**Background**

Schools and hobby clubs want a small robot car kit that teaches soldering, electronics and simple programming in one project. The finished car drives by itself on an indoor floor, senses obstacles ahead by ultrasound and steers away from them. Pupils of about twelve and up finish the kit in class, with a soldering iron, screwdrivers and hex keys. It is a cheap product, and 30,000 kits a year are planned.

**Goals**

- Drive at 0.5 m/s or more on a smooth, level floor with fresh cells.
- Stop short of a flat obstacle that is first noticed 200 mm ahead, then back off and turn away.
- Turn round within a circle of 220 mm, so that it can leave a corner.
- Show the measured distance on the car.
- Let pupils load their own program.
- Run for 2 hours on one set of cells.

**Constraints**

- Size: at most 160 mm long, 135 mm wide and 75 mm high.
- Mass: at most 350 g with cells.
- Supply: 6 V nominal from alkaline AA cells (IEC LR6, up to 14.5 mm in diameter and 50.5 mm long), changed without tools. One switch must cut the drive.
- Handling: pupils will hold the wheels while the car is running. Each driven wheel and everything behind it must bear 0.08 N m when held, and the electronics must survive it.
- The car must not tip over backwards, however hard a pupil's program starts it.
- A worn or broken drive must be replaceable with hand tools.
- Environment: dry rooms, with dust and hair on the floor.

## Design

**What the floor asks of the wheels**

I size the drive at the limit of 350 g. Reaching 0.5 m/s in 0.3 s takes 0.35 × 0.5 / 0.3 = 0.58 N. If a sliding support carries 30% of the weight with a friction of 0.3, it adds 3.4 × 0.3 × 0.3 = 0.31 N. On two wheels of 32.5 mm radius that is 0.89 × 0.0325 / 2 = 14 mN m each. The speed needs 0.5 / 0.0325 = 15.4 rad/s, or 147 rpm under load.

A size 130 brushed motor is the cheap choice at 6 V: 9,600 rpm free and 2.5 mN m stalled. Through 48:1 it gives 200 rpm free and, at 66% efficiency, 2.5 × 48 × 0.66 = 79 mN m stalled, with about 30 rated. A ratio of 120:1 would give 80 rpm, or 0.27 m/s, which is too slow. At 24:1 the rated torque halves to 15 mN m and leaves almost nothing over.

Turning in 220 mm rules out a steered axle. Four driven wheels could do it, but four motors at 0.43 A each would draw 1.7 A from AA cells. I take two driven wheels and a skid under the nose. A swivel castor would swing round at every reversal and push the nose aside, and it collects hair. Turning about the middle of the axle, the farthest point is the edge of a sensor can, 92.5 mm ahead and 21 mm to the side. It sweeps a 190 mm circle.

**Fitting two drives between two tyres**

Motors across the car, end to end, would allow plain spur gears. At the 135 mm limit, two 26 mm tyres and 2 mm gaps leave 79 mm. Each motor takes 27.3 mm without its output shaft, so 12.2 mm would remain for each gearbox. Two 1.3 mm walls and four gear stages 2 mm wide take 10.6 mm of that, and the 1.6 mm left is too little for two thrust collars and their play. I lay the motors lengthwise instead, ahead of the axle, where their weight also holds the nose down. A crown gear turns the drive through the right angle.

The stages are 27/9, 36/9, 30/15 and 30/15, which makes 48. Module 0.5 puts every spur pair at 11.25 mm, so two parallel axes carry every gear but the motor's pinion. The second gear idles on the output axle. At 0.08 N m the last mesh carries 0.08 / 0.0075 = 10.7 N on 2 mm of face. With a form factor of 0.3 that is 10.7 / (2 × 0.5 × 0.3) = 36 MPa, which moulded acetal bears statically, as it yields at about 65 MPa.

Inside the second gear the axle is thin and still takes bending from the overhung wheel, so plastic alone would be weak there. A 2.4 mm steel pin therefore runs through both bearings. Its square ends key the two shaft halves together, and its round middle is the second gear's journal. The wheel sits on flats 3.7 mm apart and is held by one screw.

Foam tape would hold the gearboxes cheaply, but the wheel's load acts 34 mm outside the mounting face and would peel it. Two separate brackets could leave the shafts out of line. One aluminium bar, 26.8 mm long, has both gearboxes screwed to its sawn ends and the board on its flange.

**The board is the frame**

A separate plate would add a large part and hide the circuit, so the 1.6 mm FR4 board carries everything. It is 131 mm long and 65 mm wide between the tyres, with 2 mm to each tyre. The four cells lie fore and aft between the wheels, in an open holder with low sides.

The fixed sensor hangs under the nose with its cans centred 33 mm above the floor. A scanning servo would see more, but it costs another drive and more current. From 0.68 m/s, the free speed, a 0.3 s ramp to rest takes 0.68 × 0.3 / 2 = 0.102 m. A 0.06 s wait for an echo adds 0.041 m, which leaves 57 mm of the 200.

**Keeping the nose down**

I estimate 295 g with cells, and a nose that holds down 0.04 N m. That puts the centre of mass 0.04 / 2.9 = 14 mm ahead of the axle, and 14 / 58.2 = 24% of the weight on the skid. Two drives at full torque give up to 0.16 N m, so an abrupt start lifts the nose.

The controller ramps each start over 0.3 s. With the mass taken at board height, 0.295 × 0.55 / 0.3 × 0.045 = 0.024 N m, and the nose stays down. Going from reverse to forward in the same time doubles this to 0.05 N m and may lift it. A pupil's program may have no ramp at all. A second, shorter skid therefore rides 7 mm above the floor, 45 mm behind the axle, and stops the car at atan(7 / 45) = 9°. Both skids are headed steel posts with nylon feet.

**Six volts and a held wheel**

A 3 A slide switch cuts the whole supply. A resettable fuse that holds 1.1 A guards against shorts and, with a diode, against reversed cells. A low-dropout regulator makes 3.3 V for the logic. Fuse, diode, regulator and motor driver are specified, but not drawn in the model yet.

The motor driver is a dual MOSFET bridge of about 1 ohm a side. With both wheels held at 0.7 A it must shed 2 × 0.7² × 1 = 1 W, and I estimate 135 °C against its limit of 150. So the controller reads each motor's current and stops the motors after 0.5 s above 0.45 A.

The ATmega328P sits on its own small board in two socket strips, with a six-pin programming header underneath. It is unplugged for programming. A four-digit display shows the distance. Motor and battery leads end in keyed plugs, and no lead crosses a moving joint.

**Making 30,000**

At this volume moulds pay, so the gearbox halves, motor caps, rims and holder are ABS, with 0.6° of draft on most walls. The gears are acetal and their gates are kept off the thrust faces. Tyres are moulded in natural rubber, battery contacts are stamped from 0.3 mm brass, and the bracket is sawn from an extrusion. Motors, screws, gear pins, eyelets and electronic parts are bought.

The motor pinions and skid feet are press fits that may need more than a pupil's hands, so both come already pressed on. That is four presses a kit, a little factory work. The board is soldered first, then the skids go on. The bracket follows, then the holder on its foam pad, the gear motors, their plugs and the wheels. The controller and cells come last. Holes through pad and holder leave the bracket's screws within reach once the cells are out. To change a drive, pupils take off the wheel, undo two screws and pull a plug.

**Verdicts**

- Size: met, 143.5 × 121 × 65 mm of the 160 × 135 × 75 allowed.
- Mass: met by estimate, 295 g of 350.
- Speed: about 0.55 m/s after the losses in cells and driver; to be tested. It falls as the cells run down.
- Stopping within 200 mm: met by calculation for a flat face. A slanted or soft one may return no echo, and the fixed sensor doesn't see sideways. The bridges can reverse each motor to back off and turn away; that manoeuvre is to be tested.
- Turning circle: met, 190 mm of 220.
- Distance display, pupils' programs, drive switch and tool-free cell change: met. The largest cells fit too: the bays are 15 mm wide, and a 50.5 mm cell leaves its spring 3.9 mm.
- Two hours: 0.4 A × 2 h = 0.8 Ah from each cell, down to 1.15 V; to be tested.
- 0.08 N m at a held wheel: met by the gear teeth in a steady hold, at 36 MPa of about 65. The jolt of grabbing a running wheel, and many such holds, aren't in that sum and have to be worked out before release. The tyre is held only by its own tension, which I estimate at about 0.1 N m, so its grip is to be tested.
- Electronics with held wheels: missed. The driver relies on the program's cut-off, and a pupil's program may lack it. Only the chip's own current limit and thermal cut-out then remain, and a chip at 135 °C burns fingers. Each held motor also makes 0.7² × 6 / 0.9 = 3.3 W of heat under its ABS cap. The fuse doesn't help, since two held motors draw 1.3 A and it trips at 1.95 A. A hardware cut-off must stop held motors whatever the program does, and the model that follows has none. Its circuit has to be worked out before release, so that it trips at the 0.6 A of a held motor but lets the rated 0.43 A and an abrupt start pass. It must then be tested with both wheels held and with abrupt starts.
- Tipping: the rear skid stops it at 9°; to be tested with abrupt starts.
- Classroom tools: to be tested. The fine surface-mounted parts and the battery holder's rivets come fitted, and the motor pinions and skid feet come pressed on. The plugs have crimp contacts, so their leads must come ready crimped. Pupils still push the axle pins and wheels home by hand, a wheel with about 40 N.
- Replaceable drive: met, by the wheel's screw, two gearbox screws and a plug.
- Dust and hair: the skid has nothing to clog, but the gearbox halves only butt together, without a seal, and hair can wind round the wheel shafts; to be tested.
- Cost: not costed; parts, moulds and factory work must be priced before release. Standard motors and few fasteners keep it low, while the number of moulds works against it.

The tyre runs only 0.95 mm from the motor cap's finger lip. The wheel has to come off before the cap can be opened.

design.py (build123d, millimetres) builds the pieces and their assembly, and ends with product, the parts list, where each made piece names the folder of its shop programs. Part 1 of 2:

FILE: design.py
"""Ultrasonic obstacle-avoiding car: a circuit board on two geared wheels and a skid. The axle lies along x at y = 0; the nose points to -y."""
from functools import cache
from math import acos, cos, pi, radians, sin, sqrt, tan

from build123d import *


DRAFT = 0.6  # degrees, on moulded walls
LEAN = tan(radians(DRAFT))
PITCH = 2.54  # pin grid of chips, sockets and strips
ON_FLOOR = (Align.CENTER, Align.CENTER, Align.MIN)
HANGING = (Align.CENTER, Align.CENTER, Align.MAX)

# Tyre
TYRE_R, TYRE_WIDTH, TYRE_WALL = 32.5, 26, 2.2
TYRE_CROWN, SHOULDER_R = 1.3, 3.5
TREAD_COUNT, TREAD_DEPTH = 24, 0.7
CHEVRON_FROM, CHEVRON_TO, CHEVRON_LENGTH, CHEVRON_SKEW = 0.8, 5.9, 5.6, 3.4
BLOCK_FROM, BLOCK_LENGTH, BLOCK_STAGGER, BLOCK_FOOT_R = 7.3, 6.2, 2, 29.5
TYRE_STRETCH = 0.6  # by which the rim opens each bead, on the radius
WHEEL_X, AXLE_Z = 47.5, TYRE_R

# Rim
LIP_R, LIP_WIDTH, SEAT_R, RIM_WALL = 25.6, 1.3, 24.3, 1.4
BEAD_WIDTH, BEAD_RIB = 2.6, 1
STEP_R, STEP_Z = 22, 10
SPOKES, SPOKE_ROOT_R, SPOKE_TIP_WIDTH, SPOKE_TOP, SPOKE_FOOT = 5, 11, 4.6, 11, 4
CUP_R, HUB_BOSS_R, HUB_BOSS_TOP = 7, 3.4, 8
HUB_R, GUSSET, HUB_GAP = 4.2, 1, 0.2
HUB_WEB, HUB_WELL, WHEEL_SCREW_LENGTH = 2.2, 4.3, 8
SPOKE_PHASE, TREAD_PHASE = 5, 4

# Gearbox: x runs from the axle toward the motor, z along the axle toward the wheel
BOX_HEIGHT, BOX_HALF, BOX_TAIL, BOX_FRONT = 22.4, 9.4, -11.2, 25.8
BOX_WALL, BOX_FLOOR, BOX_CORNER = 1.2, 1.3, 4
GEARBOX_X = 22.8
LUG_LENGTH, LUG_WIDTH, LUG_HOLE = 5, 5, 2.8
MOUNT_X, MOUNT_PITCH, MOUNT_HOLE = 20.6, 17.5, 3  # the mounting holes of TT gear motors
MOUNT_AT = [(MOUNT_X, way * MOUNT_PITCH / 2) for way in (1, -1)]
SCREW_AT, SCREW_D, SCREW_LENGTH, SCREW_SINK = [(22.7, 5.2), (22.7, -5.2)], 2, 14, 1.8
PEG_AT, PEG_D, PEG_LENGTH = [(-8.5, 8.5), (-8.5, -8.5)], 1.8, 2
BEARING_Z, JOURNAL_D, RUNNING_PLAY = 7.6, 7, 0.1
PIP_D, PIP_HEIGHT = 4, 1.7
CRADLE_END, CRADLE_WALL, MOTOR_PLAY = 36.8, 1, 0.1
BARB_FROM, BARB_LENGTH, BARB_WIDTH, BARB_HEIGHT = 29.2, 3, 3.4, 1.1

# Gear train, 27/9 x 36/9 x 30/15 x 30/15 = 48; teeth, pins and journals run in silicone grease
MODULE, PRESSURE_ANGLE, BACKLASH = 0.5, radians(20), 0.1
PINION_TEETH, CROWN_TEETH, SECOND_TEETH, SMALL_TEETH, LARGE_TEETH = 9, 27, 36, 15, 30
PINION_SHIFT, SMALL_SHIFT, PINION_TIP_R = 0.4, 0.2, 2.85
GEAR_PIN_X = MODULE * (SMALL_TEETH + LARGE_TEETH) / 2
PIN_D, PIN_LENGTH, PIN_FOOT, PIN_SEAT = 2, 18, -8.3, 2.02
AXLE_D, AXLE_SIDE, AXLE_LENGTH = 2.4, 2, 24
BORE_PLAY = 0.08  # with this and the journals' play taken up, the 9/36 mesh keeps a contact ratio over 1
GEAR_BORE, IDLER_BORE = PIN_D + BORE_PLAY, AXLE_D + BORE_PLAY
LEAD_IN = 0.3
CROWN_BORE_R, CROWN_R, CROWN_TIP, CROWN_ROOT = 6.5, 7.5, -2.05, -3.05
CROWN_Z = (-4.9, -3.7, 1.2, 3.1)  # foot, top of disc, top of pinion, top of hub
SECOND_Z = (-2, -1.3, 0.7, 5.1)  # foot of hub, foot of wheel, top of wheel, top of pinion
SECOND_HUB_R = 3.5  # its rim carries the gate, between the stub shaft's neck and the crown's teeth
RECESS_D, RECESS_DEPTH = 5.2, 0.6  # in the top of the second gear's pinion, for the vestige of the output gear's gate
THIRD_Z = (3.2, 4.9, 7.5)  # foot, top of wheel, top of pinion
OUTPUT_Z = (5.3, 7.3)  # foot and top of wheel
AXLE_SHOULDER = OUTPUT_Z[0]  # the axle pin is round up to here, and square beyond
END_PLAY, SHAFT_PLAY, PINION_LENGTH, COLLAR_R, COLLAR_THICKNESS = 0.1, 0.2, 5, 4.3, 1.2
SHAFT_D, SHAFT_FLATS, SHAFT_SHOULDER, SHAFT_END = 5.4, 3.7, 9.9, 18.4  # the two-flat shaft of TT gear motors
PILOT_D = 1.5  # for the wheel screw
GRIP, RELIEF = 5, 0.8  # pressed seats are straight for this length, then drafted by this angle
PRESS = 0.02  # interference on the diameter of pegs, and of the seats that drive by their flats; a wheel goes on and off with about 40 N
PINION_PRESS, PINION_BAND = 0.05, (-0.03, 0.04)  # the 1.95 bore of stock pinions for 2 mm shafts, and its limits; it keeps the pinion on the shaft

# Motor, size 130: z runs along the shaft from the front face
MOTOR_R, MOTOR_FLAT, MOTOR_LENGTH, CAN_LENGTH, CAN_WALL = 10, 7.5, 25, 20.5, 0.6
NOSE_D, NOSE_LENGTH, TAIL_D, TAIL_FLAT, TAIL_LENGTH = 6, 1.6, 10, 3.8, 2
MOTOR_SHAFT_D, MOTOR_SHAFT_OUT = 2, 9.5
MOTOR_SHAFT_FLAT = 1.5  # across the D-cut that drives the pinion
ARMATURE_R, ARMATURE_Z, COMMUTATOR_D = 6.3, (-15, -6), 3.6
TAB_X, TAB_Z, TAB_REACH = 4.6, -22.8, 10

# Motor cap: z runs forward from its rim, +y toward the wheel
CAP_LENGTH, CAP_WALL, CAP_FACE = 15, 1.15, 1.15
CAP_PLAY = 0.35  # the cap can be pushed this far past its catch
CAP_AT = BOX_FRONT + MOTOR_LENGTH + CAP_PLAY + CAP_FACE - CAP_LENGTH
CAP_R, CAP_FLAT = 11.4, 8.85
NOTCH_WIDTH, NOTCH_R, NOTCH_LENGTH = 6.3, 8.7, 7
ARM_WIDTH, ARM_LENGTH, ARM_THICKNESS, ARM_ROOT = 6, 10.5, 1.2, 2
ARM_LIP, ARM_LIP_LENGTH = 0.7, 2.2
SLOT_WIDTH, SLOT_LENGTH, TAB_GAP, EYE_PLAY = 1.4, 13, 2.6, 0.15

# Motor bracket
BRACKET_BOSS, BRACKET_WEB, BRACKET_FLANGE, BRACKET_TAIL, BRACKET_CORNER = 5, 2.5, 4.5, -1, 0.6
BRACKET_HALF, BRACKET_FRONT = GEARBOX_X - BOX_HALF, -MOUNT_X - BRACKET_BOSS / 2
BRACKET_MARGIN = 1  # the flange lies on bare laminate, this far from the nearest copper
BRACKET_HOLES, BRACKET_HOLE, HEAD_ROOM = [(0, -14), (0, -5)], 2.7, 6
BOLT_D, BOLT_CORE, TAP_DEPTH, DRILL_DEPTH = 2.5, 2.05, 7.5, 9.5
GEARBOX_BOLT_LENGTH, BRACKET_BOLT_LENGTH = 25, 6

# Chassis board
BOARD, BOX_GAP, HOLDER_PAD = 1.6, 1, 0.5
BOARD_Z = AXLE_Z + BOX_HEIGHT / 2 + BOX_GAP
DECK_Z = BOARD_Z + BOARD
NOSE_Y, NOSE_R, EAR_X, EAR_R, WAIST_X, WAIST_Y = -80, 50, 38.3, 8, 32.5, -30
TAIL_Y, TAIL_R, TAIL_SKID_Y = 51, 3, 45
EAR_HOLES, M3_HOLE = [(21, -60), (-21, -60)], 3.2
LAMP_AT, LAMP_LIFT = [(30.5, -60.5), (-30.5, -60.5)], 1.5
DRIVER_Y, DISPLAY_Y, SKID_Y, SENSOR_PINS_Y = -66.4, -48.1, -58.2, -76.5
BATTERY_SOCKET, MOTOR_SOCKETS = (29, 30), [(6, -37.5), (-6, -37.5)]
PH_PITCH, PH_SOCKET, PH_PLUG, PH_FLOOR = 2, (7.95, 5, 6.6), (4.8, 3.4, 6.8), 1.6  # JST PH, two ways
SWITCH_AT, SWITCH_SIZE, SWITCH_PITCH, SWITCH_HOLE = (13, 46), (12.7, 6.6, 6.4), 4.7, 1.8  # slide switch SS-12D10
SLIDER_SIZE, SLIDER_TRAVEL, SLIDER_SINK = (3.9, 3.9, 5), 2.2, 2
HOLDER_PAD_SIZE, PAD_CORNER = (56, 46), 2
LEAD_HOLE, PIN_HOLE = 0.8, 1
SOLDER_D, SOLDER_HEIGHT = 1.8, 0.9
CONTACT_GRIP = 0.04  # by which a socket closes on its pin or plug

# Battery holder for four AA cells (IEC LR6)
HOLDER_Y, HOLDER_LENGTH, HOLDER_WIDTH, HOLDER_HEIGHT = -11.6, 58.4, 63, 15.2
HOLDER_WALL, HOLDER_CORNER, SIDE_HEIGHT = 1.5, 6.5, 6
DIVIDER_SIZE, DIVIDER_HEIGHT, DIVIDERS_APART = (1.4, 12), 4.2, 35
CELL_D, CELL_LENGTH, CELL_PITCH = 14.3, 50.3, 15
CELL_X = [(k - 1.5) * CELL_PITCH for k in range(4)]
CELL_Z = HOLDER_WALL + CELL_D / 2
END_OUT = HOLDER_LENGTH / 2 - CELL_Z * LEAN  # faces of an end wall, level with the cells' axes
END_IN = HOLDER_LENGTH / 2 - HOLDER_WALL - 0.1 + (CELL_Z - HOLDER_WALL) * LEAN
EYELET_D, EYELET_HOLE, EYELET_HEAD, EYELET_ROLL, EYELET_FLANGE = 2.5, 2.6, 4, 3.8, 0.3
STRIP, CONTACT_D = 0.3, 7
PLUS_ENDS = [(0, -1), (1, 1), (2, -1), (3, 1)]  # bay and end wall, -1 at the front
MINUS_ENDS = [(bay, -end) for bay, end in PLUS_ENDS]
EYELET_ENDS = PLUS_ENDS + MINUS_ENDS[:1]
TONGUE_HOLE = 1.6
TONGUE_WIDTH, TONGUE_LENGTH = 1.4, 1.6
RAMP_WIDTH, RAMP_LAND, RAMP_FOOT = 4, 0.5, CELL_Z + CONTACT_D / 2 + 0.2
WINDOW_DEPTH, SHUT_OFF = 2.4, 3  # the window in the floor under each ramp, and its draft in degrees
TAG_WIDTH, TAG_DROP, TAG_REACH, TAG_BEND_R, TAG_CORNER = 3, 5.2, 5.5, 0.3, 0.8
TAG_HOLE, TAG_EYE = 1.2, 1.5
SPRING_D, SPRING_WIRE, SPRING_COILS, SPRING_FREE = 5.3, 0.45, 3, 8
SPRING_FITTED = round(2 * (END_IN - STRIP) - EYELET_FLANGE - CELL_LENGTH, 2)

# Skids
POST_D, HEX_FLATS, HEX_HEIGHT = 4, 5.5, 7
SKID_SCREW_D, SKID_SCREW_LENGTH, POST_CORE, POST_TAP_DEPTH, POST_DRILL_DEPTH = 3, 6, 2.5, 5.5, 6.5
FOOT_D, FOOT_HEIGHT, FOOT_FLOOR, FOOT_SOLE_R = 7.6, 8, 2.2, 0.5
POST_LENGTH = BOARD_Z - FOOT_FLOOR
POST_KNURL, FOOT_PRESS = 5, 0.08  # the length at the post's tip that bites into the foot, and its interference
TAIL_LIFT = 7  # the tail skid rides clear of the floor; it stops a hard start at 9 degrees, from where the nose falls back
TAIL_POST_LENGTH = POST_LENGTH - TAIL_LIFT

# Sensor, HC-SR04 pattern: the cans stand on the board's underside
SENSOR_SIZE, SENSOR_BOARD, SENSOR_Y, SENSOR_Z = (45, 20), 1.2, -80.5, 33
SENSOR_HOLE, SENSOR_HOLES_APART, SENSOR_PINS_UP = 1.8, (41.4, 16.4), 8.2
CAN_X, CAN_D, CAN_HEIGHT, CAN_MOUTH, CAN_PINS = 13, 16, 12, 13, 10
CRYSTAL_UP, CRYSTAL_PINS = -7.2, 4.88

# Controller and the parts on the deck
CONTROLLER_SIZE, CONTROLLER_Y = (51, 20), 31
STRIP_PINS, STRIP_ROWS, SOCKET_HEIGHT, STRIP_HEIGHT, PIN_SIDE = 12, 6 * PITCH, 8.5, 2.5, 0.64
PROGRAM_X = 21.5  # the six-pin AVR ISP header under the controller
CONTROLLER_Z = DECK_Z + SOCKET_HEIGHT + STRIP_HEIGHT
DIP_ROWS, DIP_WIDTH, DIP_HEIGHT, DIP_LIFT, LEG = 3 * PITCH, 6.4, 3.3, 0.4, 0.25
DRIVER_PINS, PROCESSOR_PINS, DIP_SOCKET = 16, 28, (20.3, 10.1, 4)
DISPLAY_SIZE, DISPLAY_FOOT, DISPLAY_ROWS, FILM = (30, 14, 7.3), 0.9, 4 * PITCH, 0.15
DIGIT_PITCH, DIGIT_WIDTH, DIGIT_HEIGHT, SEGMENT, DIGIT_SLANT = 7.3, 4.2, 8.4, 0.8, 10


# ---------------------------------------------------------------- outlines

def polar(r, angle):
    return r * cos(angle), r * sin(angle)


def involute(angle):
    return tan(angle) - angle


def half_tooth(teeth, shift, r):
    """The angle that half an involute tooth takes up at radius r."""
    pitch_r = MODULE * teeth / 2
    base_r = pitch_r * cos(PRESSURE_ANGLE)
    thickness = MODULE * (pi / 2 + 2 * shift * tan(PRESSURE_ANGLE)) - BACKLASH / 2
    return thickness / (2 * pitch_r) + involute(PRESSURE_ANGLE) - involute(acos(min(base_r / r, 1)))


@cache
def gear_outline(teeth, shift, phase=0.0):
    """A spur gear with a tooth on +x, turned on by phase pitches."""
    pitch_r = MODULE * teeth / 2
    root_r = pitch_r + MODULE * (shift - 1.25)
    tip_r = PINION_TIP_R if teeth == PINION_TEETH else pitch_r + MODULE * (shift + 1)
    start_r = max(root_r, pitch_r * cos(PRESSURE_ANGLE))
    radii = [start_r, (start_r + tip_r) / 2, tip_r]
    flanks = [[polar(r, way * half_tooth(teeth, shift, r)) for r in radii] for way in (-1, 1)]
    with BuildSketch(mode=Mode.PRIVATE) as tooth:
        with BuildLine():
            for flank in flanks:
                Line((0, 0), flank[0])
                ThreePointArc(*flank)
            Line(flanks[0][-1], flanks[1][-1])
        make_face()
    with BuildSketch() as outline:
        Circle(root_r)
        with PolarLocations(0, teeth, 360 * phase / teeth):
            add(tooth.sketch)
    return outline.sketch


def crown_gap(r):
    """The space between two crown teeth at radius r: the rack that the pinion rolls on there."""
    rolling_r = r * PINION_TEETH / CROWN_TEETH
    slope = tan(acos(MODULE * PINION_TEETH / 2 * cos(PRESSURE_ANGLE) / rolling_r))
    half = rolling_r * half_tooth(PINION_TEETH, PINION_SHIFT, rolling_r) + BACKLASH / 2
    top, root = [(half + (rolling_r + z) * slope, z) for z in (CROWN_TIP + 0.05, CROWN_ROOT)]
    return Face(Wire.make_polygon([(r, way * y, z) for way, (y, z) in ((1, root), (1, top), (-1, top), (-1, root))]))


def two_flats(r, flat):
    """A circle cut to flats at y = +-flat."""
    with BuildSketch() as outline:
        Circle(r)
        Rectangle(4 * r, 2 * flat, mode=Mode.INTERSECT)
    return outline.sketch


def tail_outline(play):
    """The motor's rear bearing boss, with its flat toward -y."""
    with BuildSketch() as outline:
        Circle(TAIL_D / 2 + play)
        with Locations((0, -TAIL_FLAT - play)):
            Rectangle(TAIL_D + 1, TAIL_D, align=(Align.CENTER, Align.MAX), mode=Mode.SUBTRACT)
    return outline.sketch


def d_cut(less):
    """The motor shaft's end, with its flat toward +y, less an interference."""
    with BuildSketch() as outline:
        Circle((MOTOR_SHAFT_D - less) / 2)
        with Locations((0, MOTOR_SHAFT_FLAT - (MOTOR_SHAFT_D + less) / 2)):
            Rectangle(MOTOR_SHAFT_D, MOTOR_SHAFT_D, align=(Align.CENTER, Align.MIN), mode=Mode.SUBTRACT)
    return outline.sketch


def axle_square(less):
    """The axle pin's ends: four flats on the round wire, less an interference."""
    with BuildSketch() as outline:
        Circle((AXLE_D - less) / 2)
        Rectangle(AXLE_SIDE - less, AXLE_SIDE - less, mode=Mode.INTERSECT)
    return outline.sketch


def led_in_bore(d, mouth, end):
    """A bore along z with a chamfer at its lower mouth."""
    with BuildPart() as bore:
        with Locations((0, 0, mouth)):
            Cylinder(d / 2, end - mouth, align=ON_FLOOR)
            Cone(d / 2 + LEAD_IN, d / 2, LEAD_IN, align=ON_FLOOR)
    return bore.part


def pin_grid(count, rows=0.0):
    """Pin centres in one row along x, or counter-clockwise round two rows."""
    xs = [(k - (count - 1) / 2) * PITCH for k in range(count)]
    return [(x, -rows / 2) for x in xs] + [(x, rows / 2) for x in reversed(xs)] if rows else [(x, 0) for x in xs]


def moved_to(points, x, y):
    return [(x + u, y + v) for u, v in points]


# ---------------------------------------------------------------- wheel

def tyre_section(under):
    """The section that lies a given depth under the tread's surface, closed at the rim's seat."""
    half, crown_r = TYRE_WIDTH / 2 + min(0.3, TREAD_DEPTH - under), TYRE_R - under
    groove = (CHEVRON_TO + BLOCK_FROM) / 2
    side = [(SEAT_R, half), (crown_r - TYRE_CROWN, half), (crown_r - TYRE_CROWN / 4, groove), (crown_r, CHEVRON_FROM / 2)]
    with BuildSketch(Plane.XZ) as section:
        Polygon(*[(r, -z) for r, z in side], *reversed(side), align=None)
        fillet(section.vertices().filter_by(lambda v: abs(v.X - side[1][0]) < 0.01), SHOULDER_R + TREAD_DEPTH - under)
    return section.sketch


def make_tyre():
    """A hollow tyre with two rows of chevrons between two rows of shoulder blocks."""
    bead_out = TYRE_WIDTH / 2 - LIP_WIDTH
    with BuildPart() as tread:
        for way in (1, -1):
            with BuildSketch(Plane.YZ.offset(LIP_R)):
                with BuildLine():
                    sides = [SagittaArc((u, way * CHEVRON_FROM), (u - CHEVRON_SKEW, way * CHEVRON_TO), -way * 0.15) for u in (0, CHEVRON_LENGTH)]
                    for end in (0, 1):
                        Line(sides[0] @ end, sides[1] @ end)
                make_face()
                with Locations((-BLOCK_STAGGER, way * (BLOCK_FROM + 4))):
                    Rectangle(BLOCK_LENGTH, 8)
            extrude(amount=TYRE_R - LIP_R + 0.5, dir=(1, 0, 0))
        revolve(tyre_section(0), Axis.Z, mode=Mode.INTERSECT)
        Cylinder(BLOCK_FOOT_R, 2 * TYRE_WIDTH, mode=Mode.SUBTRACT)
    with BuildPart() as tyre:
        revolve(tyre_section(TREAD_DEPTH), Axis.Z)
        with PolarLocations(0, TREAD_COUNT):
            add(tread.part)
        revolve(tyre_section(TREAD_DEPTH + TYRE_WALL), Axis.Z, mode=Mode.SUBTRACT)
        for way in (1, -1):
            with BuildSketch(Plane.XZ):  # bead
                with Locations((SEAT_R - TYRE_STRETCH, way * (bead_out - BEAD_WIDTH / 2))):
                    Rectangle(1.8 + TYRE_STRETCH, BEAD_WIDTH, align=(Align.MIN, Align.CENTER))
            revolve(axis=Axis.Z)
            with BuildSketch(Plane.XZ):  # rebate for the rim's lip
                with Locations((LIP_R - 1, way * (bead_out + 1))):
                    Rectangle(2.1, 2)
            revolve(axis=Axis.Z, mode=Mode.SUBTRACT)
    return tyre.part


def star_outline(inset):
    """Five tapered spokes round the hub, running out into the barrel."""
    tip_r, tip = SEAT_R - RIM_WALL / 2, SPOKE_TIP_WIDTH / 2 - inset
    corners = []
    for k in range(SPOKES):
        middle = radians(SPOKE_PHASE) + 2 * pi * k / SPOKES
        corners += [polar(tip_r - 2 * inset, middle - tip / tip_r), polar(tip_r - 2 * inset, middle + tip / tip_r), polar(SPOKE_ROOT_R - inset, middle + pi / SPOKES)]
    with BuildSketch(Plane.XY.offset(SPOKE_FOOT)) as star:
        Polygon(*corners, align=None)
        fillet(star.vertices().sort_by_distance((0, 0, 0))[:SPOKES], 1.5 + inset)
    return star.sketch


HUB_FOOT = GEARBOX_X + SHAFT_SHOULDER + HUB_GAP - WHEEL_X
HUB_SEAT = GEARBOX_X + SHAFT_END - WHEEL_X


def make_rim():
    """A barrel with two bead seats, five hollow spokes and a hub that the flats drive; a screw draws its web against the shaft's end."""
    half, bore_r, cup_floor = TYRE_WIDTH / 2, SEAT_R - RIM_WALL, SPOKE_FOOT + RIM_WALL
    lip, rib = half - LIP_WIDTH, half - LIP_WIDTH - BEAD_WIDTH
    outside = [(LIP_R, half), (LIP_R, lip + 0.1), (SEAT_R, lip), (SEAT_R, rib), (LIP_R, rib - 0.1), (LIP_R, rib - BEAD_RIB + 0.1), (SEAT_R, rib - BEAD_RIB)]
    with BuildPart() as rim:
        with BuildSketch(Plane.XZ) as barrel:
            with BuildLine():
                Polyline(*outside, *[(r, -z) for r, z in reversed(outside)], (bore_r + 0.2, -half), (bore_r, SPOKE_FOOT), (STEP_R, SPOKE_FOOT),
                         (STEP_R + 0.1, STEP_Z), (bore_r + 0.2, STEP_Z), (bore_r + 0.5, half), close=True)
            make_face()
            fillet(barrel.vertices().group_by(Axis.Y)[-1], 0.7)
        revolve(axis=Axis.Z)
        extrude(star_outline(0), SPOKE_TOP - SPOKE_FOOT, taper=2)
        extrude(star_outline(RIM_WALL), SPOKE_TOP - SPOKE_FOOT - RIM_WALL, taper=2, mode=Mode.SUBTRACT)
        with BuildSketch(Plane.XZ):  # cup and hub
            Polygon((0, HUB_FOOT), (HUB_R, HUB_FOOT), (HUB_R + 0.2, SPOKE_FOOT), (CUP_R + 1, SPOKE_FOOT), (CUP_R + 1.2, SPOKE_TOP - 0.5), (0, SPOKE_TOP - 0.5), align=None)
        revolve(axis=Axis.Z)
        with BuildSketch(Plane.XZ):  # recess round the centre boss
            Polygon((0, HUB_BOSS_TOP), (HUB_BOSS_R - 0.2, HUB_BOSS_TOP), (HUB_BOSS_R, cup_floor), (CUP_R - 0.4, cup_floor), (CUP_R - 0.2, SPOKE_TOP - 0.6), (CUP_R + 0.4, SPOKE_TOP), (0, SPOKE_TOP), align=None)
        revolve(axis=Axis.Z, mode=Mode.SUBTRACT)
        for k in range(SPOKES):  # gussets
            with Locations(Rot(0, 0, SPOKE_PHASE + 360 * k / SPOKES) * Pos(HUB_R - 0.6, 0, SPOKE_FOOT) * Rot(-90, 0, 0)):
                Wedge(CUP_R - HUB_R + 1.2, 10, GUSSET, 0, 0.12, 0.7, GUSSET - 0.12, align=(Align.MIN, Align.MIN, Align.CENTER))
        seat = two_flats((SHAFT_D - PRESS) / 2, (SHAFT_FLATS - PRESS) / 2)
        extrude(Pos(0, 0, HUB_FOOT) * seat, GRIP, mode=Mode.SUBTRACT)
        extrude(Pos(0, 0, HUB_FOOT + GRIP) * seat, HUB_SEAT - HUB_FOOT - GRIP, taper=RELIEF, mode=Mode.SUBTRACT)
        with BuildSketch(Plane.XY.offset(HUB_SEAT + HUB_WEB)):  # well for the wheel screw
            Circle(HUB_WELL / 2)
        extrude(amount=HUB_BOSS_TOP - HUB_SEAT - HUB_WEB, taper=-DRAFT, mode=Mode.SUBTRACT)
        Hole(SCREW_D / 2 + 0.15)
        chamfer(rim.faces().sort_by(Axis.Z)[0].inner_wires()[0].edges(), 0.3)
    return rim.part


# ---------------------------------------------------------------- gearbox, inside

def box_outline(inset):
    with BuildSketch() as outline:
        with Locations(((BOX_TAIL + BOX_FRONT) / 2, 0)):
            Rectangle(BOX_FRONT - BOX_TAIL - 2 * inset, BOX_HEIGHT - 2 * inset)
        fillet(outline.vertices().group_by(Axis.X)[0], BOX_CORNER - inset)
    return outline.sketch


def cradle(wall, start, end):
    """Half the motor's outline, grown by wall, between two drafted ends."""
    with BuildPart() as bed:
        extrude(Plane.YZ.offset(start) * two_flats(MOTOR_R + MOTOR_PLAY + wall, MOTOR_FLAT + MOTOR_PLAY + wall), end - start)
        with BuildSketch():
            with Locations(((start + end) / 2, 0)):
                Rectangle(end - start, 2 * BOX_HEIGHT)
        extrude(amount=BOX_HALF, taper=DRAFT, mode=Mode.INTERSECT)
    return bed.part


def boss(d, foot, top=BOX_HALF - BOX_FLOOR / 2):
    """A drafted boss that hangs from the housing's floor."""
    return Pos(0, 0, foot) * Solid.make_cone(d / 2, d / 2 + (top - foot) * LEAN, top - foot)


@cache
def housing_half():
    """What case and cover share: the shell with its seam at z = 0, motor cradle, barb, tail lug, bosses and shaft bearing."""
    with BuildPart() as room:
        extrude(box_outline(BOX_WALL), BOX_HALF - BOX_FLOOR, taper=DRAFT)
        fillet(room.edges().group_by(Axis.Z)[-1], 0.4)
    with BuildPart() as half:
        extrude(box_outline(0), BOX_HALF, taper=DRAFT)
        fillet(half.edges().group_by(Axis.Z)[-1], 0.6)
        add(cradle(CRADLE_WALL, BOX_FRONT - 1, CRADLE_END))
        add(cradle(0, BOX_FRONT - MOTOR_FLAT * LEAN, CRADLE_END + 1), mode=Mode.SUBTRACT)
        with BuildSketch():
            with Locations((BOX_TAIL - LUG_LENGTH / 2 + 0.5, 0)):
                RectangleRounded(LUG_LENGTH + 1, LUG_WIDTH, 0.5)
            with Locations((BOX_TAIL - LUG_LENGTH / 2, 0)):
                Circle(LUG_HOLE / 2, mode=Mode.SUBTRACT)
        extrude(amount=BOX_FLOOR)
        add(room.part, mode=Mode.SUBTRACT)
        roof = MOTOR_FLAT + MOTOR_PLAY + CRADLE_WALL
        with BuildSketch(Plane.XZ):
            Polygon((BARB_FROM, roof), (BARB_FROM + BARB_LENGTH, roof), (BARB_FROM + 0.8, roof + BARB_HEIGHT), (BARB_FROM, roof + BARB_HEIGHT), align=None)
        extrude(amount=BARB_WIDTH / 2, both=True)
        for places, d, foot in ((MOUNT_AT, 4.6, 0), (SCREW_AT, 4.2, 0), (PEG_AT, 3.8, 0), ([(0, 0)], JOURNAL_D + 2.6, BEARING_Z)):
            with Locations(*places):
                add(boss(d, foot))
        with Locations((BOX_FRONT - BOX_WALL / 2, 0)):  # seat of the motor's nose
            Cylinder((NOSE_D + MOTOR_PLAY) / 2, 2 * BOX_WALL, rotation=(0, 90, 0), mode=Mode.SUBTRACT)
        add(led_in_bore(JOURNAL_D + RUNNING_PLAY, BEARING_Z, BOX_HALF), mode=Mode.SUBTRACT)
    return half.part


def cored(places, d, depth=BOX_HALF):
    """Drafted holes from the seam, d across at their far end."""
    return [Pos(x, y) * Solid.make_cone(d / 2 + depth * LEAN, d / 2, depth) for x, y in places]


def make_gearbox_case():
    """The inner half: pegs, screw pilots and the tall boss that the gear pin stands in."""
    pin_boss = -CROWN_Z[0] + END_PLAY
    with BuildPart() as case:
        add(housing_half())
        add(cored(MOUNT_AT, MOUNT_HOLE - 0.1), mode=Mode.SUBTRACT)
        with Locations((GEAR_PIN_X, 0)):
            add(boss(4.4, pin_boss))
        add(Pos(GEAR_PIN_X, 0) * led_in_bore(PIN_SEAT, pin_boss, -PIN_FOOT), mode=Mode.SUBTRACT)
        add(cored(SCREW_AT, 0.75 * SCREW_D), mode=Mode.SUBTRACT)
        with Locations(*PEG_AT):
            Cone(PEG_D / 2 - PEG_LENGTH * LEAN, PEG_D / 2, PEG_LENGTH, align=HANGING)
        chamfer(case.edges().group_by(Axis.Z)[0], LEAD_IN)
        with Locations(*[(x, y, BOX_HALF) for x, y in PEG_AT]):  # the peg posts are cored from outside
            Cone(PEG_D / 2 - 0.1, PEG_D / 2, BOX_HALF - PEG_LENGTH, align=HANGING, mode=Mode.SUBTRACT)
    return case.part


def make_gearbox_cover():
    """The wheel-side half: peg holes, sunk screw seats and the locating pip over the gear pin's seat."""
    peg_hole = BOX_HALF - BOX_FLOOR
    with BuildPart() as cover:
        add(housing_half())
        with Locations(*SCREW_AT):
            add(boss(5.6, BOX_HALF - SCREW_SINK - BOX_WALL))
        add(cored(MOUNT_AT, MOUNT_HOLE - 0.1), mode=Mode.SUBTRACT)
        with Locations((GEAR_PIN_X, 0)):
            add(boss(4.4, BEARING_Z))
        with Locations((GEAR_PIN_X, 0, BOX_HALF)):
            Cone(PIP_D / 2, PIP_D / 2 - 0.1, PIP_HEIGHT, align=ON_FLOOR)
        add(Pos(GEAR_PIN_X, 0) * led_in_bore(PIN_SEAT, BEARING_Z, PIN_FOOT + PIN_LENGTH + 0.3), mode=Mode.SUBTRACT)
        with Locations(*[(x, y, BOX_HALF) for x, y in SCREW_AT]):
            Hole(SCREW_D + 0.05, SCREW_SINK)
        add(cored(SCREW_AT, SCREW_D + 0.15), mode=Mode.SUBTRACT)
        add(cored(PEG_AT, PEG_D - PRESS - 2 * peg_hole * LEAN, peg_hole), mode=Mode.SUBTRACT)
    return cover.part


def cap_room():
    """The room for the motor inside the cap."""
    with BuildPart() as room:
        with BuildSketch() as outline:
            add(two_flats(CAP_R - CAP_WALL, CAP_FLAT - CAP_WALL))
            fillet(outline.vertices(), 0.5)
        extrude(amount=CAP_LENGTH - CAP_FACE, taper=DRAFT)
    return room.part


def cap_windows(side):
    """Two slots beside the arm on the wheel side (+1); two ways for the motor's tabs on the other (-1)."""
    width, length = (SLOT_WIDTH, SLOT_LENGTH) if side > 0 else (TAB_GAP, CAP_LENGTH - CAP_FACE)
    with BuildPart() as windows:
        with Locations(*[(way * (ARM_WIDTH + width) / 2, side * CAP_FLAT) for way in (1, -1)]):
            Box(width, 4, length, align=ON_FLOOR)
    return windows.part


ARM_INSIDE = [(CAP_FLAT, 0), (CAP_FLAT + ARM_LENGTH * LEAN, 0.6 - ARM_LENGTH), (CAP_FLAT + 0.4, -ARM_LENGTH)]  # ends in a lead-in


def make_motor_cap():
    """Slides over the motor's tail and snaps by two eyes on the cradle's barbs."""
    outer, eye_foot = CAP_FLAT + ARM_THICKNESS, BARB_FROM - CAP_AT - 0.05
    with BuildPart() as cap:
        with BuildSketch() as outline:
            add(two_flats(CAP_R, CAP_FLAT))
            fillet(outline.vertices(), 1.5)
        extrude(amount=CAP_LENGTH, taper=DRAFT)
        chamfer(cap.edges().group_by(Axis.Z)[-1], 0.4)
        for side, top in ((1, ARM_ROOT), (-1, CAP_LENGTH)):
            corners = [*ARM_INSIDE, (outer, -ARM_LENGTH), (outer, top - 0.6), (outer - 0.6, top), (CAP_FLAT - 0.8, top), (CAP_FLAT - 0.8, 0)]
            with BuildSketch(Plane.YZ):
                Polygon(*[(side * y, z) for y, z in corners][::side], align=None)
            extrude(amount=ARM_WIDTH / 2, both=True)
            add(cap_windows(side), mode=Mode.SUBTRACT)
        with BuildSketch(Plane.YZ):  # lip, by which a fingernail lifts the arm
            with Locations(Pos(outer, ARM_LIP_LENGTH / 2 - ARM_LENGTH) * Rot(0, 0, -90)):
                Trapezoid(ARM_LIP_LENGTH, ARM_LIP, 60, align=(Align.CENTER, Align.MIN))
        extrude(amount=ARM_WIDTH / 2, both=True)
        with Locations((0, 0, eye_foot)):
            Box(BARB_WIDTH + 2 * EYE_PLAY, 3 * CAP_FLAT, BARB_LENGTH + CAP_PLAY, align=ON_FLOOR, mode=Mode.SUBTRACT)
        add(cap_room(), mode=Mode.SUBTRACT)
        with BuildSketch(Plane.XY.offset(CAP_LENGTH)):
            with GridLocations(2 * NOTCH_R + 4, 1, 2, 1):
                Rectangle(4, NOTCH_WIDTH)
        extrude(amount=-NOTCH_LENGTH, taper=DRAFT, mode=Mode.SUBTRACT)
        extrude(Pos(0, 0, CAP_LENGTH) * Rot(0, 0, 180) * tail_outline(0.15), -2 * CAP_FACE, mode=Mode.SUBTRACT)
    return cap.part


def make_motor_pinion():
    with BuildPart() as pinion:
        extrude(gear_outline(PINION_TEETH, PINION_SHIFT, PINION_TEETH / 4), PINION_LENGTH)
        extrude(d_cut(PINION_PRESS), PINION_LENGTH, mode=Mode.SUBTRACT)
        chamfer(pinion.faces().sort_by(Axis.Z)[0].inner_wires()[0].edges(), LEAD_IN)
    return pinion.part


def make_crown_gear():
    """Turns the drive through a right angle; its pinion drives the second gear."""
    foot, disc, pinion, hub = CROWN_Z
    with BuildPart() as gap:
        loft([crown_gap(r) for r in (CROWN_BORE_R - 0.1, (CROWN_BORE_R + CROWN_R) / 2, CROWN_R + 0.05)], ruled=True)
    with BuildPart() as crown:
        with BuildSketch(Plane.XZ):
            Polygon((0, foot), (CROWN_R, foot), (CROWN_R, CROWN_TIP), (CROWN_BORE_R, CROWN_TIP), (CROWN_BORE_R - 0.05, disc), (0, disc), align=None)
        revolve(axis=Axis.Z)
        with PolarLocations(0, CROWN_TEETH):
            add(gap.part, mode=Mode.SUBTRACT)
        extrude(Pos(0, 0, disc) * gear_outline(PINION_TEETH, PINION_SHIFT), pinion - disc)
        with Locations((0, 0, pinion)):
            Cylinder(1.8, hub - pinion, align=ON_FLOOR)
        add(led_in_bore(GEAR_BORE, foot, hub), mode=Mode.SUBTRACT)
    return crown.part


def make_second_gear():
    """Idles on the round middle of the axle pin."""
    hub, foot, wheel, pinion = SECOND_Z
    with BuildPart() as gear:
        extrude(Pos(0, 0, foot) * gear_outline(SECOND_TEETH, -PINION_SHIFT), wheel - foot)
        extrude(Pos(0, 0, wheel) * gear_outline(SMALL_TEETH, SMALL_SHIFT), pinion - wheel)
        with Locations((0, 0, hub)):
            Cylinder(SECOND_HUB_R, foot - hub, align=ON_FLOOR)
        add(led_in_bore(IDLER_BORE, hub, pinion), mode=Mode.SUBTRACT)
        with Locations((0, 0, pinion)):
            Hole(RECESS_D / 2, RECESS_DEPTH)
    return gear.part


def make_third_gear():
    """Runs on the gear pin, above the crown gear."""
    foot, wheel, pinion = THIRD_Z
    with BuildPart() as gear:
        extrude(Pos(0, 0, foot) * gear_outline(LARGE_TEETH, -SMALL_SHIFT, 0.5), wheel - foot)
        extrude(Pos(0, 0, wheel) * gear_outline(SMALL_TEETH, SMALL_SHIFT), pinion - wheel)
        add(led_in_bore(GEAR_BORE, foot, pinion), mode=Mode.SUBTRACT)
    return gear.part


@cache
def shaft_end():
    """Thrust collar, journal and two-flat shaft."""
    with BuildPart() as shaft:
        with Locations((0, 0, BEARING_Z - SHAFT_PLAY)):
            Cylinder(COLLAR_R, COLLAR_THICKNESS, align=HANGING)
            Cylinder(JOURNAL_D / 2, SHAFT_SHOULDER - BEARING_Z + SHAFT_PLAY, align=ON_FLOOR)
        extrude(Pos(0, 0, SHAFT_SHOULDER) * two_flats(SHAFT_D / 2, SHAFT_FLATS / 2), GRIP)
        extrude(shaft.faces().sort_by(Axis.Z)[-1], SHAFT_END - SHAFT_SHOULDER - GRIP, taper=RELIEF)
        chamfer(shaft.edges().group_by(Axis.Z)[-1], 0.3)
    return shaft.part


def shaft_bore():
    """The square seat of the axle pin, and the pilot for a wheel screw beyond it."""
    straight = AXLE_LENGTH / 2 - GRIP
    with BuildPart() as bore:
        extrude(Pos(0, 0, straight) * axle_square(PRESS), GRIP)
        extrude(Pos(0, 0, straight) * axle_square(PRESS), AXLE_SHOULDER - straight, taper=-RELIEF)
        with Locations((0, 0, AXLE_LENGTH / 2)):
            Cone(PILOT_D / 2, PILOT_D / 2 + 0.08, SHAFT_END - AXLE_LENGTH / 2, align=ON_FLOOR)
        with Locations((0, 0, AXLE_SHOULDER)):
            Cone(AXLE_D / 2 + 0.1, AXLE_SIDE / 2 - 0.1, 0.5, align=ON_FLOOR)
    return bore.part


def make_output_gear():
    foot, top = OUTPUT_Z
    with BuildPart() as gear:
        extrude(Pos(0, 0, foot) * gear_outline(LARGE_TEETH, -SMALL_SHIFT), top - foot)
        add(shaft_end())
        add(shaft_bore(), mode=Mode.SUBTRACT)
    return gear.part


def make_stub_shaft():
    """The inner end of the output shaft; the second gear's hub runs against the end of its neck."""
    foot = -SECOND_Z[0] + SHAFT_PLAY
    with BuildPart() as stub:
        add(shaft_end())
        with Locations((0, 0, foot)):
            Cone(2.4, 2.5, BEARING_Z - foot - 1, align=ON_FLOOR)
            Cone(AXLE_D / 2 + 0.15, AXLE_D / 2 + 0.1, AXLE_SHOULDER - foot, align=ON_FLOOR, mode=Mode.SUBTRACT)
        add(shaft_bore(), mode=Mode.SUBTRACT)
        chamfer(stub.faces().sort_by(Axis.Z)[0].inner_wires()[0].edges(), LEAD_IN)
    return stub.part


def make_axle_pin():
    """Its square ends key the stub shaft to the output gear; its round middle is the second gear's journal."""
    with BuildPart() as pin:
        extrude(axle_square(0), AXLE_LENGTH / 2, both=True)
        Cylinder(AXLE_D / 2, 2 * AXLE_SHOULDER)
    return pin.part


def make_gear_pin():
    with BuildPart() as pin:
        Cylinder(PIN_D / 2, PIN_LENGTH, align=ON_FLOOR)
        chamfer(pin.edges().filter_by(GeomType.CIRCLE), 0.2)
    return pin.part


def tapping_screw(length):
    with BuildPart() as screw:
        with BuildSketch(Plane.XZ):
            Polygon((0, -length), (0.2, -length), (SCREW_D / 2, 1.6 - length), (SCREW_D / 2, 0), (1.9, 0), (1.9, 0.95), (1.3, 1.65), (0, 1.65), align=None)
        revolve(axis=Axis.Z)
        with Locations(Pos(0, 0, 1.65), Pos(0, 0, 1.65) * Rot(0, 0, 90)):
            Box(2, 0.5, 1, align=HANGING, mode=Mode.SUBTRACT)
    return screw.part


def make_housing_screw():
    return tapping_screw(SCREW_LENGTH)


def make_wheel_screw():
    return tapping_screw(WHEEL_SCREW_LENGTH)


# ---------------------------------------------------------------- motor bracket

def bracket_section():
    """Two screw bosses on a web, under the flange that the board lies on; the origin is on the axle."""
    top, foot = BOARD_Z - AXLE_Z, -BOX_HEIGHT / 2
    waist = (MOUNT_PITCH - BRACKET_BOSS) / 2
    with BuildSketch() as section:
        for width, low, high in ((BRACKET_WEB, foot, top), (BRACKET_BOSS, foot, -waist), (BRACKET_BOSS, waist, top)):
            with Locations((-MOUNT_X, (low + high) / 2)):
                Rectangle(width, high - low)
        with Locations((BRACKET_FRONT, top)):
            Rectangle(BRACKET_TAIL - BRACKET_FRONT, BRACKET_FLANGE, align=(Align.MIN, Align.MAX))
        fillet(section.vertices(), BRACKET_CORNER)
    return section.sketch


def make_motor_bracket():
    """Ties the two gearboxes together, shafts in line, and carries the board."""
    with BuildPart() as bracket:
        extrude(Plane.YZ * bracket_section(), BRACKET_HALF, both=True)
        for way in (1, -1):
            with Locations(*[Plane((way * BRACKET_HALF, -x, z), z_dir=(way, 0, 0)) for x, z in MOUNT_AT]):
                CounterBoreHole(BOLT_CORE / 2, BOLT_D / 2, TAP_DEPTH, DRILL_DEPTH)
        with Locations(*BRACKET_HOLES):
            Hole(BOLT_D / 2)
    return bracket.part


def button_screw(length):
    with BuildPart() as screw:
        with BuildSketch(Plane.XZ):
            with BuildLine():
                Polyline((1, 1.4), (0, 1.4), (0, -length), (BOLT_D / 2 - 0.3, -length), (BOLT_D / 2, 0.3 - length), (BOLT_D / 2, 0), (2.35, 0), (2.35, 0.2))
                SagittaArc((1, 1.4), (2.35, 0.2), 0.15)
            make_face()
        revolve(axis=Axis.Z)
        with BuildSketch(Plane.XY.offset(1.4)):
            RegularPolygon(1.5 / 2, 6, major_radius=False)
        extrude(amount=-1, mode=Mode.SUBTRACT)
    return screw.part


def make_gearbox_screw():
    return button_screw(GEARBOX_BOLT_LENGTH)


def make_bracket_screw():
    return button_screw(BRACKET_BOLT_LENGTH)


# ---------------------------------------------------------------- motor, inside

BUSH_D, BUSH_LENGTH = 4.6, 1.6
BUSH_Z = (NOSE_LENGTH - BUSH_LENGTH - 0.4, -MOTOR_LENGTH - TAIL_LENGTH + 0.6)


def make_motor_can():
    with BuildPart() as can:
        extrude(two_flats(MOTOR_R, MOTOR_FLAT), -CAN_LENGTH)
        fillet(can.edges().group_by(Axis.Z)[-1], 0.8)
        Cylinder(NOSE_D / 2, NOSE_LENGTH, align=ON_FLOOR)
        extrude(Pos(0, 0, -CAN_WALL) * two_flats(MOTOR_R - CAN_WALL, MOTOR_FLAT - CAN_WALL), -CAN_LENGTH, mode=Mode.SUBTRACT)
        with Locations((0, 0, BUSH_Z[0] + BUSH_LENGTH)):
            Cylinder(BUSH_D / 2, 3, align=HANGING, mode=Mode.SUBTRACT)
        Hole(1.4)
    return can.part


def make_motor_magnet():
    with BuildPart() as magnet:
        with BuildSketch(Plane.XY.offset(ARMATURE_Z[0] - 1.5)):
            Circle(MOTOR_R - CAN_WALL)
            Circle(ARMATURE_R + 0.4, mode=Mode.SUBTRACT)
            with Locations((MOTOR_R / 2 + 4, 0)):
                Rectangle(MOTOR_R, 2 * (MOTOR_FLAT - CAN_WALL), mode=Mode.INTERSECT)
        extrude(amount=ARMATURE_Z[1] - ARMATURE_Z[0] + 3)
    return magnet.part


def make_motor_bush():
    with BuildPart() as bush:
        Cylinder(BUSH_D / 2, BUSH_LENGTH, align=ON_FLOOR)
        Hole(MOTOR_SHAFT_D / 2 + 0.02)
    return bush.part


def make_motor_brush():
    """A solder tab whose leaf lies on the commutator."""
    touch = COMMUTATOR_D / 2 + 0.02
    with BuildPart() as brush:
        with BuildSketch(Plane.XY.offset(TAB_Z)):
            Polygon((touch, -1.5), (touch + 0.2, -1.5), (touch + 0.2, 1), (TAB_X + 0.1, 5), (TAB_X + 0.1, TAB_REACH), (TAB_X - 0.1, TAB_REACH), (TAB_X - 0.1, 5.1), (touch, 1.1), align=None)
        extrude(amount=1, both=True)
        with Locations(Plane.YZ.offset(TAB_X) * Pos(TAB_REACH - 1, TAB_Z)):
            Cylinder(0.5, 1, mode=Mode.SUBTRACT)
    return brush.part


def make_motor_end_cap():
    with BuildPart() as cap:
        extrude(Pos(0, 0, -CAN_LENGTH) * two_flats(MOTOR_R, MOTOR_FLAT), CAN_LENGTH - MOTOR_LENGTH)
        extrude(Pos(0, 0, -MOTOR_LENGTH) * tail_outline(0), -TAIL_LENGTH)
        fillet(cap.edges().group_by(Axis.Z)[0], 0.5)
        extrude(Pos(0, 0, -CAN_LENGTH) * two_flats(MOTOR_R - 2.5, MOTOR_FLAT - 1.3), CAN_LENGTH - MOTOR_LENGTH + 1, mode=Mode.SUBTRACT)
        with Locations((0, 0, -MOTOR_LENGTH)):
            with GridLocations(2 * NOTCH_R + 4, 1, 2, 1):
                Box(4, NOTCH_WIDTH - 1, MOTOR_LENGTH - CAN_LENGTH, align=ON_FLOOR, mode=Mode.SUBTRACT)
        with Locations((TAB_X, MOTOR_FLAT, TAB_Z), (-TAB_X, MOTOR_FLAT, TAB_Z)):
            Box(0.2, 5, 2, mode=Mode.SUBTRACT)
        with Locations((0, 0, BUSH_Z[1])):
            Cylinder(BUSH_D / 2, 4, align=ON_FLOOR, mode=Mode.SUBTRACT)
        Hole(MOTOR_SHAFT_D / 2 + 0.2, MOTOR_LENGTH + TAIL_LENGTH)
    return cap.part


def make_motor_rotor():
    """Shaft, three-pole stack and thrust collars."""
    tail = -MOTOR_LENGTH - TAIL_LENGTH - 0.3
    with BuildPart() as rotor:
        with BuildSketch(Plane.XY.offset(ARMATURE_Z[0])):
            Circle(ARMATURE_R)
            Circle(ARMATURE_R - 0.9, mode=Mode.SUBTRACT)
            with PolarLocations(ARMATURE_R, 3, 60):
                Rectangle(3, 1.6, mode=Mode.SUBTRACT)
            with PolarLocations(3, 3):
                Rectangle(5.6, 1.8)
            Circle(2)
        extrude(amount=ARMATURE_Z[1] - ARMATURE_Z[0])
        with Locations((0, 0, tail)):
            Cylinder(MOTOR_SHAFT_D / 2, MOTOR_SHAFT_OUT - PINION_LENGTH - tail, align=ON_FLOOR)
        extrude(Pos(0, 0, MOTOR_SHAFT_OUT) * d_cut(0), -PINION_LENGTH)
        chamfer(rotor.edges().group_by(Axis.Z)[0] + rotor.edges().group_by(Axis.Z)[-1], 0.2)
        with Locations((0, 0, BUSH_Z[0] - END_PLAY - 0.5), (0, 0, BUSH_Z[1] + BUSH_LENGTH + END_PLAY + 0.5)):
            Cylinder(1.6, 1)
    return rotor.part


def make_motor_winding():
    """Three coils and their leads down to the commutator."""
    low, high = ARMATURE_Z
    with BuildPart() as winding:
        with PolarLocations(3.5, 3):
            with Locations((0, 0, (low + high) / 2)):
                Box(2.4, 4.8, high - low + 3)
                Box(2.4, 1.8, high - low, mode=Mode.SUBTRACT)
        with PolarLocations(2.2, 3):
            with Locations((0, 0, low - 1)):
                Box(1.4, 0.6, 3.5, align=HANGING)
        with Locations((0, 0, low - 3.5)):
            Cylinder(COMMUTATOR_D / 2, 5.2, align=HANGING)
        Hole(MOTOR_SHAFT_D / 2)
    return winding.part


# ---------------------------------------------------------------- boards

DRIVER_HOLES = moved_to(pin_grid(DRIVER_PINS // 2, DIP_ROWS), 0, DRIVER_Y)
DISPLAY_HOLES = moved_to(pin_grid(6, DISPLAY_ROWS), 0, DISPLAY_Y)
LAMP_HOLES = [moved_to(pin_grid(2), x, y) for x, y in LAMP_AT]
STRIP_HOLES = pin_grid(STRIP_PINS, STRIP_ROWS)
SENSOR_PIN_HOLES = moved_to(pin_grid(4), 0, SENSOR_PINS_Y)
SWITCH_PINS = [(k * SWITCH_PITCH, 0) for k in (-1, 0, 1)]
SWITCH_HOLES = moved_to(SWITCH_PINS, *SWITCH_AT)
SKID_HOLES = [(0, SKID_Y), (0, TAIL_SKID_Y)]
PROGRAM_PINS = [(u * PITCH / 2, v * PITCH) for v in (1, 0, -1) for u in (1, -1)]
PROGRAM_HOLES = moved_to(PROGRAM_PINS, PROGRAM_X, 0)
HEADER_HOLES = moved_to(pin_grid(4), 0, SENSOR_PINS_UP)
CAN_HOLES = [moved_to([(-CAN_PINS / 2, 0), (CAN_PINS / 2, 0)], x, 0) for x in (CAN_X, -CAN_X)]
CRYSTAL_HOLES = [(-CRYSTAL_PINS / 2, CRYSTAL_UP), (CRYSTAL_PINS / 2, CRYSTAL_UP)]
SENSOR_HOLES = [(u * SENSOR_HOLES_APART[0] / 2, v * SENSOR_HOLES_APART[1] / 2) for u in (1, -1) for v in (1, -1)]


def make_chassis_board():
    ear_y = NOSE_Y + NOSE_R - sqrt(NOSE_R**2 - EAR_X**2)
    with BuildPart() as board:
        with BuildSketch() as outline:
            with BuildLine():
                Polyline((EAR_X, ear_y), (WAIST_X, WAIST_Y), (WAIST_X, TAIL_Y), (-WAIST_X, TAIL_Y), (-WAIST_X, WAIST_Y), (-EAR_X, ear_y))
                ThreePointArc((-EAR_X, ear_y), (0, NOSE_Y), (EAR_X, ear_y))
            make_face()
            fillet(outline.vertices().group_by(Axis.Y)[0], EAR_R)
            fillet(outline.vertices().group_by(Axis.Y)[-1], TAIL_R)
        extrude(amount=BOARD)
        with Locations(*EAR_HOLES, *SKID_HOLES):
            Hole(M3_HOLE / 2)
        with Locations(*SWITCH_HOLES):
            Hole(SWITCH_HOLE / 2)
        with Locations(*BRACKET_HOLES):
            Hole(BRACKET_HOLE / 2)
        with Locations(*DRIVER_HOLES, *DISPLAY_HOLES):
            Hole(LEAD_HOLE / 2)
        with Locations(*LAMP_HOLES[0], *LAMP_HOLES[1], *SENSOR_PIN_HOLES, *moved_to(STRIP_HOLES, 0, CONTROLLER_Y)):
            Hole(PIN_HOLE / 2)
    return board.part


def make_controller_board():
    with BuildPart() as board:
        with BuildSketch():
            RectangleRounded(*CONTROLLER_SIZE, 1)
        extrude(amount=BOARD)
        with Locations(*pin_grid(PROCESSOR_PINS // 2, DIP_ROWS)):
            Hole(LEAD_HOLE / 2)
        with Locations(*STRIP_HOLES, *PROGRAM_HOLES):
            Hole(PIN_HOLE / 2)
    return board.part


def make_sensor_board():
    with BuildPart() as board:
        with BuildSketch():
            RectangleRounded(*SENSOR_SIZE, 0.5)
        extrude(amount=SENSOR_BOARD)
        with Locations(*SENSOR_HOLES):
            Hole(SENSOR_HOLE / 2)
        with Locations(*HEADER_HOLES, *CAN_HOLES[0], *CAN_HOLES[1]):
            Hole(PIN_HOLE / 2)
        with Locations(*CRYSTAL_HOLES):
            Hole(LEAD_HOLE / 2)
    return board.part


# ---------------------------------------------------------------- battery holder

ACCESS_HOLES = moved_to(BRACKET_HOLES, 0, -HOLDER_Y)  # the bracket's screws are reached between the middle cells

def make_holder_pad():
    """Double-sided foam tape"""
    with BuildPart() as pad:
        with BuildSketch():
            RectangleRounded(*HOLDER_PAD_SIZE, PAD_CORNER)
            with Locations(*ACCESS_HOLES):
                Circle(HEAD_ROOM / 2, mode=Mode.SUBTRACT)
        extrude(amount=HOLDER_PAD)
    return pad.part


def holder_room():
    with BuildPart() as room:
        with BuildSketch(Plane.XY.offset(HOLDER_WALL)):
            Rectangle(HOLDER_WIDTH - 2 * HOLDER_WALL, HOLDER_LENGTH - 2 * HOLDER_WALL - 0.2)
        extrude(amount=HOLDER_HEIGHT, taper=-DRAFT)
        fillet(room.edges().group_by(Axis.Z)[0], 0.6)
    return room.part


def holder_holes(end):
    """The holes of one end wall, for eyelets and for the links' tongues; the rear wall (+1) also has two slots for the solder tags."""
    with BuildPart() as holes:
        with BuildSketch(Plane.XZ.offset(-end * HOLDER_LENGTH / 2)):
            for bay, x in enumerate(CELL_X):
                with Locations((x, CELL_Z)):
                    Circle((EYELET_HOLE if (bay, end) in EYELET_ENDS else TONGUE_HOLE) / 2)
            if end > 0:
                with Locations((CELL_X[0], CELL_Z - TAG_DROP), (CELL_X[3], CELL_Z - TAG_DROP)):
                    Rectangle(TAG_WIDTH + 0.4, 1.3)
        extrude(amount=HOLDER_WALL + 0.5, both=True)
    return holes.part


def at_plus_ends(corners):
    """A side outline (y toward the end wall, z), as wide as a ramp, at the plus end of each bay."""
    with BuildPart() as one:
        with BuildSketch(Plane.YZ):
            Polygon(*corners, align=None)
        extrude(amount=RAMP_WIDTH, both=True)
        with BuildSketch(Plane.XZ):
            Trapezoid(RAMP_WIDTH + 2 * HOLDER_HEIGHT * tan(radians(SHUT_OFF)), HOLDER_HEIGHT, 90 - SHUT_OFF, align=(Align.CENTER, Align.MIN))
        extrude(amount=-HOLDER_LENGTH, mode=Mode.INTERSECT)
    return [Pos(CELL_X[bay], 0) * Rot(0, 0, 90 - 90 * end) * one.part for bay, end in PLUS_ENDS]


def ramp_ribs():
    """Ribs whose sloping tops lead a cell's pip past the contact's edge, level with the eyelet's head"""
    face, wall = END_IN - STRIP - EYELET_FLANGE, END_IN + (HOLDER_HEIGHT - CELL_Z) * LEAN
    return at_plus_ends([(face, HOLDER_WALL), (wall, HOLDER_WALL), (wall, HOLDER_HEIGHT), (face, RAMP_FOOT + RAMP_LAND)])


def ramp_windows():
    """The room under each ramp, from the contact's seat down through the floor"""
    low, high = END_IN + CELL_Z * LEAN, END_IN - (RAMP_FOOT - CELL_Z) * LEAN
    return at_plus_ends([(high - WINDOW_DEPTH - RAMP_FOOT * tan(radians(SHUT_OFF)), 0), (low, 0), (high, RAMP_FOOT), (high - WINDOW_DEPTH, RAMP_FOOT)])


def make_battery_holder():
    with BuildPart() as holder:
        with BuildSketch():
            Rectangle(HOLDER_WIDTH, HOLDER_LENGTH)
        extrude(amount=HOLDER_HEIGHT, taper=DRAFT)
        fillet(holder.edges().group_by(Axis.Z)[-1].filter_by(Axis.Y), HOLDER_CORNER)
        add(holder_room(), mode=Mode.SUBTRACT)
        with BuildSketch(Plane.YZ):  # low sides, to lift the cells out
            with Locations((0, SIDE_HEIGHT)):
                Trapezoid(2 * END_IN - 1, HOLDER_HEIGHT, 93, align=(Align.CENTER, Align.MIN))
        extrude(amount=HOLDER_WIDTH, both=True, mode=Mode.SUBTRACT)
        with BuildSketch(Plane.XY.offset(HOLDER_WALL)):  # dividers
            with GridLocations(CELL_PITCH, DIVIDERS_APART, 3, 2):
                Rectangle(*DIVIDER_SIZE)
        extrude(amount=DIVIDER_HEIGHT, taper=2)
        add(ramp_ribs())
        add(ramp_windows(), mode=Mode.SUBTRACT)
        with Locations(*ACCESS_HOLES):
            Hole(HEAD_ROOM / 2)
        for end in (1, -1):
            add(holder_holes(end), mode=Mode.SUBTRACT)
    return holder.part


def make_cell_link():
    """Joins one cell's plus eyelet to the next cell's spring; a tongue under the spring stands in the wall and keeps it from swinging"""
    with BuildPart() as link:
        with BuildSketch():
            with Locations((CELL_PITCH / 2, 0)):
                SlotCenterToCenter(CELL_PITCH, CONTACT_D)
            Circle(EYELET_HOLE / 2, mode=Mode.SUBTRACT)
            with Locations((CELL_PITCH, 0)):
                Rectangle(TONGUE_LENGTH, TONGUE_WIDTH, align=(Align.MIN, Align.CENTER), mode=Mode.SUBTRACT)
        extrude(amount=STRIP)
        with Locations((CELL_PITCH, 0, STRIP / 2)):
            Box(STRIP, TONGUE_WIDTH, TONGUE_LENGTH, align=HANGING)
            Cylinder(STRIP / 2, TONGUE_WIDTH, rotation=(90, 0, 0))
    return link.part


def make_solder_tag():
    """An end contact whose tail is bent out through the rear wall"""
    knee = -TAG_DROP + STRIP / 2 + TAG_BEND_R
    with BuildPart() as tag:
        with BuildSketch():
            Circle(CONTACT_D / 2)
            Rectangle(TAG_WIDTH, -knee, align=(Align.CENTER, Align.MAX))
            Circle(EYELET_HOLE / 2, mode=Mode.SUBTRACT)
        extrude(amount=STRIP)
        revolve(tag.faces().sort_by(Axis.Y)[0], Axis((0, knee, -TAG_BEND_R), (1, 0, 0)), 90)
        extrude(tag.faces().sort_by(Axis.Z)[0], TAG_REACH - TAG_BEND_R)
        fillet(tag.edges().group_by(Axis.Z)[0].filter_by(Axis.Y), TAG_CORNER)
        with Locations(Pos(0, -TAG_DROP, TAG_EYE - TAG_REACH) * Rot(90, 0, 0)):
            Cylinder(TAG_HOLE / 2, 1, mode=Mode.SUBTRACT)
    return tag.part


def make_eyelet():
    """A tubular rivet as set: its head lies on the contact, its rolled end outside the wall."""
    grip = STRIP + END_OUT - END_IN
    with BuildPart() as eyelet:
        with BuildSketch(Plane.XZ) as section:
            Polygon((1, EYELET_FLANGE), (1, -grip - 0.5), (EYELET_ROLL / 2, -grip - 0.5), (EYELET_ROLL / 2, -grip), (EYELET_D / 2, -grip), (EYELET_D / 2, 0), (EYELET_HEAD / 2, 0), (EYELET_HEAD / 2, EYELET_FLANGE), align=None)
            fillet(section.vertices().group_by(Axis.Y)[0], 0.4)
            fillet(section.vertices().group_by(Axis.Y)[-1], 0.25)
        revolve(axis=Axis.Z)
    return eyelet.part


def make_contact_spring():
    with BuildPart() as spring:
        Cylinder(SPRING_D / 2, SPRING_FITTED, align=ON_FLOOR)
        Hole(SPRING_D / 2 - SPRING_WIRE)
    return spring.part


def make_cell():
    with BuildPart() as cell:
        Cylinder(CELL_D / 2, CELL_LENGTH - 1.2, align=ON_FLOOR)
        fillet(cell.edges().filter_by(GeomType.CIRCLE), 0.5)
        Cylinder(2.55, CELL_LENGTH, align=ON_FLOOR)
    return cell.part


# ---------------------------------------------------------------- skids

def tapped_post(length):
    """z = 0 is the face of the hexagon, under the board; an M3 screw holds it from above."""
    with BuildPart() as post:
        with BuildSketch():
            RegularPolygon(HEX_FLATS / 2, 6, major_radius=False)
        extrude(amount=-HEX_HEIGHT)
        Cylinder(POST_D / 2, length, align=HANGING)
        chamfer(post.edges().group_by(Axis.Z)[0], LEAD_IN)
        CounterBoreHole(POST_CORE / 2, SKID_SCREW_D / 2, POST_TAP_DEPTH, POST_DRILL_DEPTH)
    return post.part


def make_skid_post():
    return tapped_post(POST_LENGTH)


def make_tail_post():
    """The shorter post of the tail skid"""
    return tapped_post(TAIL_POST_LENGTH)
